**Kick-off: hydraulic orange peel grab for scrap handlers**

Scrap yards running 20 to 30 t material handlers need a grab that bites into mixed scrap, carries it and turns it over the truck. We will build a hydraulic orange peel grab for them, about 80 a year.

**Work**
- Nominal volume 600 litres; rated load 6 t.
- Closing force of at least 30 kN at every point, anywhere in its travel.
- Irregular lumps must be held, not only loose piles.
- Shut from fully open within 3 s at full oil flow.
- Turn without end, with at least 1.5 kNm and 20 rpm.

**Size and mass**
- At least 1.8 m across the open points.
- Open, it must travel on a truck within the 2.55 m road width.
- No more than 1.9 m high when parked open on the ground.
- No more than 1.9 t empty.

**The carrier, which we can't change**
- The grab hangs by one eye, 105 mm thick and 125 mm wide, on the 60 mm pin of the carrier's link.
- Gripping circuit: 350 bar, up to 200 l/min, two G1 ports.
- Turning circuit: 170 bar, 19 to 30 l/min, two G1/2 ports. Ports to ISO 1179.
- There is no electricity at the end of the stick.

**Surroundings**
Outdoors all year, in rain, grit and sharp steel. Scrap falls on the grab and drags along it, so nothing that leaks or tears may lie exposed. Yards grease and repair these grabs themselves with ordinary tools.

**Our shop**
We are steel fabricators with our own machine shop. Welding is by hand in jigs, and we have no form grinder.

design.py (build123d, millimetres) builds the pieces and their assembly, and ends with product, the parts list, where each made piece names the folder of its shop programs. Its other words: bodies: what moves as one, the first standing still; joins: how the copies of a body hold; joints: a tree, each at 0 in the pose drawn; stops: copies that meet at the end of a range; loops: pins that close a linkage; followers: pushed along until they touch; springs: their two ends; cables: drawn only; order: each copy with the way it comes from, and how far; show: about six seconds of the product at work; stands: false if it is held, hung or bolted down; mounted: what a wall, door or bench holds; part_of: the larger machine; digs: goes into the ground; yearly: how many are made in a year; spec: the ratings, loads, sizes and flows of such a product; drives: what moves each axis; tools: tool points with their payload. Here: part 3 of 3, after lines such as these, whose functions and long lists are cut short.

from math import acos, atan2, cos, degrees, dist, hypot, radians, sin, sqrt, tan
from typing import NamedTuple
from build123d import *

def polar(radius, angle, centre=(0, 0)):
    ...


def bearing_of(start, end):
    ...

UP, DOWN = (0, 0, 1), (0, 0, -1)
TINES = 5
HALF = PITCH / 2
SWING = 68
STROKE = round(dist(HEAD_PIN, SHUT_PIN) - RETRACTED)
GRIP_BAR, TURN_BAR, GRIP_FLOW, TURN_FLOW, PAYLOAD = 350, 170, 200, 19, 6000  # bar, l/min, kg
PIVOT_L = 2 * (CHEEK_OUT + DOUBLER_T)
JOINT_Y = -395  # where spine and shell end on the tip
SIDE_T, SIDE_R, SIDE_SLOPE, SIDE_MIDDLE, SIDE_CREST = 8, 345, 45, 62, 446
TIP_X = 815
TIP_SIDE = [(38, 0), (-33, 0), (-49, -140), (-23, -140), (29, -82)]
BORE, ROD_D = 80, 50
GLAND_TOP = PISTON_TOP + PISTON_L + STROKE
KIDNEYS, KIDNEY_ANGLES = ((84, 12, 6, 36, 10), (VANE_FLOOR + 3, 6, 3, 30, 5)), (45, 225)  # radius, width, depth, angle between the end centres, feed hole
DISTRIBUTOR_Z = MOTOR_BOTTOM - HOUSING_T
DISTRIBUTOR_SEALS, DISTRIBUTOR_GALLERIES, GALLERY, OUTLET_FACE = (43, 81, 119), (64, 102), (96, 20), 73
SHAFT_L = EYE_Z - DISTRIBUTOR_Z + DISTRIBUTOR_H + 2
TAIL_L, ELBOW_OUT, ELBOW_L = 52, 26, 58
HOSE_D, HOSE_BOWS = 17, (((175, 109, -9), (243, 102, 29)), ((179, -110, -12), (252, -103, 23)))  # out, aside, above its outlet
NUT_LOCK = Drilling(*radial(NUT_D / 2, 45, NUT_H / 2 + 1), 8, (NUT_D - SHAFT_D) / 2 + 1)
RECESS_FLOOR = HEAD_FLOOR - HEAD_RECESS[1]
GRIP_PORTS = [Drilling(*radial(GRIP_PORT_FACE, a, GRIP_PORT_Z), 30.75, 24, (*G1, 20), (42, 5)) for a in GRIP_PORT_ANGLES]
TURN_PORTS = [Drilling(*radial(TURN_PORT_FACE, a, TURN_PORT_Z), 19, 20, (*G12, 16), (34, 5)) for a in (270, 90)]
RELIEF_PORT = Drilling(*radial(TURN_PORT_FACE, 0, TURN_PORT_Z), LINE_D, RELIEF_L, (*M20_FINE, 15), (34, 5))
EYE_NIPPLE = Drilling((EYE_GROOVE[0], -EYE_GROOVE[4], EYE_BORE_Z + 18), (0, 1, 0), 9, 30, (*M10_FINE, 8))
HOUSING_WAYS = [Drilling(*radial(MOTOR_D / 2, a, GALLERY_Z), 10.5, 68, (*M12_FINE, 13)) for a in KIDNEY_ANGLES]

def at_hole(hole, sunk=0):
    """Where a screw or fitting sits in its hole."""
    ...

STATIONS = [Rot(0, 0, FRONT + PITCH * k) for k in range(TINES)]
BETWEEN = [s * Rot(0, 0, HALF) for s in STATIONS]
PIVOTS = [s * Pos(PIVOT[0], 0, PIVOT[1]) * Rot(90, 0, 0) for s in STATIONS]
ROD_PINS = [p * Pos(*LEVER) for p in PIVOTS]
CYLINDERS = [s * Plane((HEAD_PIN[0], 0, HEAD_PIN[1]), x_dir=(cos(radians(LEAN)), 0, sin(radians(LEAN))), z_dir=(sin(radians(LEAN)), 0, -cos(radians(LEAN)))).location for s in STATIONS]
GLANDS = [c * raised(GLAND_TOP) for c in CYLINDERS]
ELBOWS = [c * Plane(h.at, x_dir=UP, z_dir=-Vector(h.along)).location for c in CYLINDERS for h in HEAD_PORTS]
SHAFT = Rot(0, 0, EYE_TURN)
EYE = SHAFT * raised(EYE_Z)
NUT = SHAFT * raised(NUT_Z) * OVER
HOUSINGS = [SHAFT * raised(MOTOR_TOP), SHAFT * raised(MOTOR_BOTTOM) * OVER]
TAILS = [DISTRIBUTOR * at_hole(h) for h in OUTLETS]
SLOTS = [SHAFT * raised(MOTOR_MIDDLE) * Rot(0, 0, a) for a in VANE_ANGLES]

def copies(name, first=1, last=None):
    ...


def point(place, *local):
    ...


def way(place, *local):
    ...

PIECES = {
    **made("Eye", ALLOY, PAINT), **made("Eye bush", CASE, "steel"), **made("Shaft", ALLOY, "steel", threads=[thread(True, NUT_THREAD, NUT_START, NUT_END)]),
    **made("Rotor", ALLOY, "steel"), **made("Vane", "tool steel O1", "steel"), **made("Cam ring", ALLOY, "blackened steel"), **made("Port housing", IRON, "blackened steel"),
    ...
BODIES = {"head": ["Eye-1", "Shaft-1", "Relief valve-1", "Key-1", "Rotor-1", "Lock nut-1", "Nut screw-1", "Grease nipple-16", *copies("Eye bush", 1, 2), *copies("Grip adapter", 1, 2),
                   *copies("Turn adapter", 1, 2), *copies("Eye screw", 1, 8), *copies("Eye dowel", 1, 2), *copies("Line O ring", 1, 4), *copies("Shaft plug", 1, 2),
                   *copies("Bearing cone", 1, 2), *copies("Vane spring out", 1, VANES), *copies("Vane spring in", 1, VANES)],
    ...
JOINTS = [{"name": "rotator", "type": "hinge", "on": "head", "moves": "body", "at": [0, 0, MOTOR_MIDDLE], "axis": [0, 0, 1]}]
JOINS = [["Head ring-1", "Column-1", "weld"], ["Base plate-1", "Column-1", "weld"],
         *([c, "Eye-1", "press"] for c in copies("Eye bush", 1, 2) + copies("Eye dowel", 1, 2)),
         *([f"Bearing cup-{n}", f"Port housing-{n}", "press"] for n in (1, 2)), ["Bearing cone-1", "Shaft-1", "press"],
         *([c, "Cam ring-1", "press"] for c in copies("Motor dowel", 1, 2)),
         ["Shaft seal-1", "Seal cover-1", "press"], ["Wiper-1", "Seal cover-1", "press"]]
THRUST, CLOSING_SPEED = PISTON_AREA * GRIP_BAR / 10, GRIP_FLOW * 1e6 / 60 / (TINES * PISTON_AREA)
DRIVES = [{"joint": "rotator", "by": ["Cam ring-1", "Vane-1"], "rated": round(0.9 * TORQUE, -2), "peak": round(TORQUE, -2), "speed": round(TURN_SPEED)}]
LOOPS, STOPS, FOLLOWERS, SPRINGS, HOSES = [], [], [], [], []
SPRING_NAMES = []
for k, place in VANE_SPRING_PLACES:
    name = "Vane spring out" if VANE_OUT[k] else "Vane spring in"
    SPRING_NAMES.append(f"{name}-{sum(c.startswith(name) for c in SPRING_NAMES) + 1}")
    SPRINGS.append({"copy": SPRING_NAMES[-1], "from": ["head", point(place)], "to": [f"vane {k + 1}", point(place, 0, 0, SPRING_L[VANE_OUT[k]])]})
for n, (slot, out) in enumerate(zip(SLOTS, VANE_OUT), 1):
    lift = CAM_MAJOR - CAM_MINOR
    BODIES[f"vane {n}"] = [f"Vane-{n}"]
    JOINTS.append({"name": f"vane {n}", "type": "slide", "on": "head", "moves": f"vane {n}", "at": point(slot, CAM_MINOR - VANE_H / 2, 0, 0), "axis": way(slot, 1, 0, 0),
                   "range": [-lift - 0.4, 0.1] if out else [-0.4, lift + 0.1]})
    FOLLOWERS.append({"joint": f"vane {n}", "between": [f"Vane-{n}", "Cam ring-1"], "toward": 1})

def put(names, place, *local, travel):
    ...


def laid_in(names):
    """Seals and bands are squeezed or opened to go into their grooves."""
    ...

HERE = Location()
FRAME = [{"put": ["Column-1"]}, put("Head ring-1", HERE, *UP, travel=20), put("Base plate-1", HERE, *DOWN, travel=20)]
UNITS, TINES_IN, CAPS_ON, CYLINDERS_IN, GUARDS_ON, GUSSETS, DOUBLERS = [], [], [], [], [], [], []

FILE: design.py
for k in range(TINES):
    n, m, after = k + 1, k + 1 + TINES, (k + 1) % TINES + 1
    station, pivot, cylinder = STATIONS[k], PIVOTS[k], CYLINDERS[k]

    def pair(name):
        return copies(name, 2 * n - 1, 2 * n)

    def both_sides(name, travel):
        return [put(c, pivot, 0, 0, side, travel=travel) for c, side in zip(pair(name), (1, -1))]

    BODIES[f"tine {n}"] = [*(f"{name}-{n}" for name in ("Spine", "Shell", "Left side plate", "Right side plate", "Tip", "Rod pin", "Pin flag", "Flag screw", "Grease nipple")),
                           *pair("Pivot bush"), *pair("Dirt seal"), f"Pin washer-{m + TINES}", f"Pin screw, thread lock-{m + TINES}"]
    BODIES[f"barrel {n}"] = [*(f"{name}-{n}" for name in ("Cylinder head", "Cylinder bush", "Jacket", "Liner", "Liner O ring", "Gland", "Gland O ring", "Backup ring",
                                                          "Rod guide band", "Scraper", "Guard", "Saddle", "Guard screw")), *pair("Rod seal"), *pair("Hose elbow"), f"Grease nipple-{m}"]
    BODIES[f"rod {n}"] = [*(f"{name}-{n}" for name in ("Rod", "Piston", "Piston seal", "Rod eye", "Set screw", "Sleeve foot", "Sleeve")), *pair("Piston guide band"),
                          f"Set screw-{m}", f"Cylinder bush-{m}", f"Grease nipple-{m + TINES}", *copies("Sleeve screw", 4 * n - 3, 4 * n)]
    across = way(station, 0, 1, 0)
    JOINTS += [{"name": f"tine {n}", "type": "hinge", "on": "body", "moves": f"tine {n}", "at": point(pivot), "axis": across, "range": [0, SWING]},
               {"name": f"barrel {n}", "type": "hinge", "on": "body", "moves": f"barrel {n}", "at": point(cylinder), "axis": way(station, 0, -1, 0), "range": [0, 7]},
               {"name": f"cylinder {n}", "type": "slide", "on": f"barrel {n}", "moves": f"rod {n}", "at": point(GLANDS[k]), "axis": way(cylinder, *UP), "range": [0, STROKE]}]
    LOOPS.append({"between": [f"rod {n}", f"tine {n}"], "at": point(ROD_PINS[k]), "axis": across})
    STOPS += [{"joint": f"cylinder {n}", "at": 0, "between": [f"Spine-{n}", f"Stop plate-{n}"]}, {"joint": f"cylinder {n}", "at": STROKE, "between": [f"Piston-{n}", f"Gland-{n}"]}]
    DRIVES.append({"joint": f"cylinder {n}", "by": [f"Liner-{n}", f"Piston-{n}"], "rated": round(0.95 * THRUST, -3), "peak": round(THRUST, -3), "speed": round(CLOSING_SPEED)})
    JOINS += [*([c, "Column-1", "weld"] for c in [f"Left cheek-{n}", f"Right cheek-{n}", f"Stop plate-{n}", f"Column pad-{n}", *pair("Lug")]),
              *([c, "Head ring-1", "weld"] for c in pair("Lug")),
              *([c, f"{side} cheek-{n}", "weld"] for c, side in zip(pair("Doubler"), ("Left", "Right"))),
              *([f"Stop plate-{n}", f"{side} cheek-{n}", "weld"] for side in ("Left", "Right")), [f"Right cheek-{n}", f"Left cheek-{after}", "weld"],
              *([c, cheek, "weld"] for c in [*pair("Gusset"), f"Deck gusset-{n}"] for cheek in (f"Right cheek-{n}", f"Left cheek-{after}")),
              *([f"{name}-{n}", f"Spine-{n}", "weld"] for name in ("Shell", "Left side plate", "Right side plate", "Tip")),
              *([f"{name}-{n}", f"Shell-{n}", "weld"] for name in ("Left side plate", "Right side plate", "Tip")),
              *([c, f"Spine-{n}", "press"] for c in pair("Pivot bush") + pair("Dirt seal")),
              [f"Pin flag-{n}", f"Rod pin-{n}", "weld"], [f"Jacket-{n}", f"Cylinder head-{n}", "weld"], [f"Sleeve-{n}", f"Sleeve foot-{n}", "weld"], [f"Saddle-{n}", f"Guard-{n}", "weld"],
              [f"Cylinder bush-{n}", f"Cylinder head-{n}", "press"], [f"Cylinder bush-{m}", f"Rod eye-{n}", "press"]]
    FRAME += [put(f"Column pad-{n}", station, 1, 0, 0, travel=200), put(f"Stop plate-{n}", station, 1, 0, 0, travel=200),
              put([f"Left cheek-{n}", f"Right cheek-{n}"], station, 1, 0, 0, travel=250), put(pair("Lug"), station, 1, 0, 0, travel=100)]
    DOUBLERS.append(put(pair("Doubler"), station, 1, 0, 0, travel=150))
    GUSSETS += [put(c, BETWEEN[k], 1, 0, 0, travel=200) for c in (*pair("Gusset"), f"Deck gusset-{n}")]
    UNITS += [
        {"group": f"tine {n}", "steps": [
            {"put": [f"Spine-{n}"]}, put(f"Shell-{n}", pivot, *polar(-1, SIDE_MIDDLE), 0, travel=400), put(f"Tip-{n}", pivot, 0, -1, 0, travel=30),
            put(f"Left side plate-{n}", pivot, *polar(1, SIDE_MIDDLE), 1, travel=200), put(f"Right side plate-{n}", pivot, *polar(1, SIDE_MIDDLE), -1, travel=200),
            *both_sides("Pivot bush", 80), *both_sides("Dirt seal", 20), put(f"Grease nipple-{n}", pivot, 0, -1, 0, travel=30)]},
        {"group": f"rod pin {n}", "steps": [{"put": [f"Rod pin-{n}"]}, put(f"Pin flag-{n}", pivot, *DOWN, travel=20)]},
        {"group": f"guard {n}", "steps": [{"put": [f"Guard-{n}"]}, put(f"Saddle-{n}", cylinder, -1, 0, 0, travel=80)]},
        {"group": f"sleeve {n}", "steps": [{"put": [f"Sleeve-{n}"]}, put(f"Sleeve foot-{n}", cylinder, *UP, travel=20)]},
        {"group": f"liner {n}", "steps": [{"put": [f"Liner-{n}"]}, laid_in([f"Liner O ring-{n}"])]},
        {"group": f"gland {n}", "steps": [{"put": [f"Gland-{n}"]}, laid_in([f"Rod guide band-{n}", *pair("Rod seal"), f"Scraper-{n}", f"Backup ring-{n}"]), laid_in([f"Gland O ring-{n}"])]},
        {"group": f"piston {n}", "steps": [
            {"put": [f"Rod-{n}"]}, put(f"Piston-{n}", cylinder, *DOWN, travel=40), put(f"Set screw-{n}", cylinder, 1, 0, 0, travel=35),
            laid_in([f"Piston seal-{n}", *pair("Piston guide band")])]},
        {"group": f"rod eye {n}", "steps": [
            {"put": [f"Rod eye-{n}"]}, put(f"Cylinder bush-{m}", cylinder, 0, -1, 0, travel=80), put(f"Grease nipple-{m + TINES}", cylinder, 1, 0, 0, travel=30)]},
        {"group": f"cylinder {n}", "steps": [
            {"put": [f"Cylinder head-{n}"]}, put(f"Jacket-{n}", cylinder, *UP, travel=20), put(f"Cylinder bush-{n}", cylinder, 0, -1, 0, travel=90),
            put(f"@liner {n}", cylinder, *UP, travel=430), put(f"@piston {n}", cylinder, *UP, travel=430), put(f"@gland {n}", cylinder, *UP, travel=110),
            put(f"@sleeve {n}", cylinder, *UP, travel=410), put(f"@rod eye {n}", cylinder, *UP, travel=40), put(f"Set screw-{m}", cylinder, -1, 0, 0, travel=50),
            put(copies("Sleeve screw", 4 * n - 3, 4 * n), cylinder, *UP, travel=130), put(f"Grease nipple-{m}", cylinder, 1, 0, 0, travel=40),
            *(put(c, cylinder, 0, side, 0, travel=30) for c, side in zip(pair("Hose elbow"), (-1, 1)))]}]
    TINES_IN += [put(f"@tine {n}", station, 1, 0, 0, travel=250), put(pair("Thrust washer"), station, *DOWN, travel=130),
                 {"put": [f"Pivot pin-{n}"], "path": [way(pivot, 0, 0, PIVOT_L + 1), way(station, *polar(900, -HALF), 0)]}]
    CAPS_ON += [put(pair("Pivot cap"), station, 1, 0, 0, travel=70),
                *({"put": [c], "path": [way(pivot, 0, 0, 45 * side), way(station, *polar(900, -HALF * side), 0)]} for c, side in zip(pair("Pivot screw"), (1, -1)))]
    CYLINDERS_IN += [put(f"@cylinder {n}", cylinder, 1, 0, 0, travel=250), put(f"Head pin-{n}", pivot, *UP, travel=130), *both_sides("Pin washer", 20), *both_sides("Pin screw, thread lock", 40),
                     put(f"@rod pin {n}", pivot, *DOWN, travel=130), put(f"Flag screw-{n}", pivot, *DOWN, travel=35),
                     put(f"Pin washer-{m + TINES}", pivot, *UP, travel=20), put(f"Pin screw, thread lock-{m + TINES}", pivot, *UP, travel=40)]
    GUARDS_ON += [put(f"@guard {n}", cylinder, 1, 0, 0, travel=120), put(f"Guard screw-{n}", cylinder, 1, 0, 0, travel=50)]
    # the closing hose leaves by the window on one side of its cylinder, the opening hose by that on the other
    for port, side, window in ((0, 1, k), (1, -1, (k - 1) % TINES)):
        tail, elbow = TAILS[port * TINES + (window - 1) % TINES], ELBOWS[2 * k + port]
        HOSES.append({"d": HOSE_D, "finish": "black rubber", "through": [
            ["body", point(tail, 0, 0, TAIL_L), way(tail, *UP)],
            *([body, point(station, x, y, DISTRIBUTOR_Z - DISTRIBUTOR_GALLERIES[port] + z), way(station, *heading)]
              for body, (x, y, z), heading in zip(("body", f"barrel {n}"), HOSE_BOWS[port], ((1, 0.2 * side, 0), (0.4, -0.25 * side, 0.85)))),
            [f"barrel {n}", point(elbow, ELBOW_L, 0, ELBOW_OUT), way(elbow, -1, 0, 0)]]})

ROTATOR = [
    {"group": "eye", "steps": [
        {"put": ["Eye-1"]}, *(put(f"Eye bush-{n}", EYE, side, 0, 0, travel=70) for n, side in ((1, 1), (2, -1))), put(copies("Eye dowel", 1, 2), HERE, *DOWN, travel=20),
        put("Grease nipple-16", EYE * at_hole(EYE_NIPPLE), *UP, travel=30)]},
    {"group": "cover", "steps": [{"put": ["Seal cover-1"]}, put("Shaft seal-1", HERE, *DOWN, travel=25), put("Wiper-1", HERE, *UP, travel=15)]},
    *({"group": f"housing {n}", "steps": [
        {"put": [f"Port housing-{n}"]}, put(f"Bearing cup-{n}", place, *UP, travel=40),
        *(put(c, place * at_hole(h), *UP, travel=20) for c, h in zip(copies("Housing plug", 2 * n - 1, 2 * n), HOUSING_WAYS)),
        laid_in(copies("Housing seal", 2 * n - 1, 2 * n)), put(f"Motor O ring-{n}", place, *DOWN, travel=20)]} for n, place in enumerate(HOUSINGS, 1)),
    {"group": "cam ring", "steps": [{"put": ["Cam ring-1"]}, put(copies("Motor dowel", 1, 2), HERE, *UP, travel=100)]},
    {"group": "distributor", "steps": [{"put": ["Distributor-1"]}, laid_in(copies("Distributor seal", 1, 3))]},
    {"group": "rotator", "steps": [
        {"put": ["Shaft-1"]}, put(copies("Shaft plug", 1, 2), HERE, *DOWN, travel=20), put(copies("Line O ring", 1, 4), HERE, *UP, travel=10), put("@eye", HERE, *UP, travel=20),
        put(copies("Eye screw", 1, 8), HERE, *DOWN, travel=SHAFT_L + 30), put("@cover", HERE, *DOWN, travel=SHAFT_L + 10), put("Bearing cone-1", HERE, *DOWN, travel=SHAFT_L),
        put("Flange-1", HERE, *DOWN, travel=SHAFT_L), put(copies("Cover screw", 1, 4), HERE, *UP, travel=320), put("@housing 1", HERE, *DOWN, travel=SHAFT_L),
        put("Key-1", SHAFT, 1, 0, 0, travel=30), put("Rotor-1", HERE, *DOWN, travel=SHAFT_L),
        *(step for k, slot in enumerate(SLOTS) for step in (put(SPRING_NAMES[2 * k:2 * k + 2], slot, 1, 0, 0, travel=80), put(f"Vane-{k + 1}", slot, 1, 0, 0, travel=80))),
        put("@cam ring", HERE, *DOWN, travel=SHAFT_L), put("@housing 2", HERE, *DOWN, travel=SHAFT_L), put(copies("Tie screw", 1, 8), HERE, *DOWN, travel=SHAFT_L),
        put("Bearing cone-2", HERE, *DOWN, travel=200), put("Lock nut-1", HERE, *DOWN, travel=150), put("Nut screw-1", NUT * at_hole(NUT_LOCK), *UP, travel=90),
        put("@distributor", HERE, *DOWN, travel=150),
        put(copies("Distributor screw", 1, 6), HERE, *DOWN, travel=160),
        *(put(c, EYE * at_hole(h), *UP, travel=90) for c, h in zip([*copies("Grip adapter", 1, 2), *copies("Turn adapter", 1, 2), "Relief valve-1"], [*GRIP_PORTS, *TURN_PORTS, RELIEF_PORT]))]}]

TIP_POINT = (TIP_X + (TIP_SIDE[2][0] + TIP_SIDE[3][0]) / 2, JOINT_Y + TIP_SIDE[2][1])
TIP_ARM = round(hypot(*TIP_POINT))
# A cylinder's arm about the pivot is 200 open, 294 half way and 268 shut: 37, 55 and 50 kN at the point before friction.
TIP_FORCE, TIP_STALL = 30000, 55000  # N: the least that a point must give, and the most that it must bear
FLOWS = [*({"of": "hydraulic oil", "bar": GRIP_BAR, "in": point(EYE * at_hole(port), 0, 0, 40), "out": point(TAILS[TINES * k], 0, 0, TAIL_L - 10), "bore": 8}
           for k, port in enumerate(GRIP_PORTS)),
         *({"of": "hydraulic oil", "bar": TURN_BAR, "in": point(EYE * at_hole(port), 0, 0, 20), "out": point(housing, *polar(radius, KIDNEY_ANGLES[0]), depth), "bore": 0.6 * feed}
           for port, housing in zip(TURN_PORTS, HOUSINGS) for radius, _, depth, _, feed in KIDNEYS),
         *({"of": "hydraulic oil", "bar": GRIP_BAR, "in": point(ELBOWS[k], ELBOW_L - 10, 0, ELBOW_OUT), "out": point(CYLINDERS[0], *room), "bore": 1.5 if k else 8}
           for k, room in enumerate(((0, 0, RECESS_FLOOR + 1), (0, (BORE + ROD_D) / 4, GLAND_TOP - 5))))]

# Supply: no electrics. The carrier's gripping circuit (350 bar, 120 to 200 l/min) enters by the two G1 ports, runs down the shaft into the distributor's galleries,
# and by ten hoses to the five cylinders in parallel. Its turning circuit (170 bar, 19 to 30 l/min) enters by the two G1/2 ports and feeds the vane motor.
product = {
    "name": "Hydraulic orange peel grab, 600 litres",
    "yearly": 80,
    "pieces": PIECES,
    "bodies": BODIES,
    "joins": JOINS,
    "joints": JOINTS,
    "loops": LOOPS,
    "stops": STOPS,
    "followers": FOLLOWERS,
    "springs": SPRINGS,
    "drives": DRIVES,
    "tools": [{"on": f"Tip-{n}", "at": point(pivot, *TIP_POINT, 0), "payload_kg": PAYLOAD / TINES} for n, pivot in enumerate(PIVOTS, 1)],
    "cables": HOSES,  # hydraulic hoses, connected by their union nuts before the guards go on
    "order": [*ROTATOR, *UNITS, *FRAME, *GUSSETS, *DOUBLERS, put("@rotator", HERE, *UP, travel=360), put(copies("Flange screw, thread lock", 1, 10), HERE, *UP, travel=45),
              *(put(f"Hose tail-{n}", tail, *UP, travel=120) for n, tail in enumerate(TAILS, 1)), *TINES_IN, *CAPS_ON, *CYLINDERS_IN, *GUARDS_ON],
    "show": [{"move": {f"cylinder {n + 1}": STROKE for n in range(TINES)}, "seconds": 3}, {"move": {"rotator": 180}, "seconds": 2},
             {"move": {f"cylinder {n + 1}": 0 for n in range(TINES)}, "seconds": 2}],
    "stands": False,  # it hangs at work; parked, it stands open on its five points
    "mounted": ["Eye-1"],
    "part_of": "material handler",
    "digs": [c for name in ("Tip", "Spine", "Shell", "Left side plate", "Right side plate") for c in copies(name, 1, TINES)],
    "spec": {"grams": 1720000, "size": [None, None, 1712], "use": "outdoor",
             "mates": [["Eye-1", "G1"], ["Eye-1", "G1/2"]], "flows": FLOWS,
             "work": [{"drive": "cylinder 1", "by": "fluid", "out": "tine 1", "travel": SWING - 1, "newtons": TIP_FORCE * TIP_ARM, "rated": round(THRUST, -3)}],
             "loads": [{"in": "Liner-1", "bar": GRIP_BAR}, {"in": "Distributor-1", "bar": GRIP_BAR}, {"in": "Cam ring-1", "bar": TURN_BAR},
                       {"on": "Tip-1", "newtons": TIP_STALL, "at": point(PIVOTS[0], *TIP_POINT, 0), "way": way(PIVOTS[0], *polar(1, bearing_of((0, 0), TIP_POINT) + 90), 0)},
                       {"on": "Base plate-1", "newtons": 10 * PAYLOAD, "way": DOWN}]},  # the load that the five tines hang on the body and rotator
}
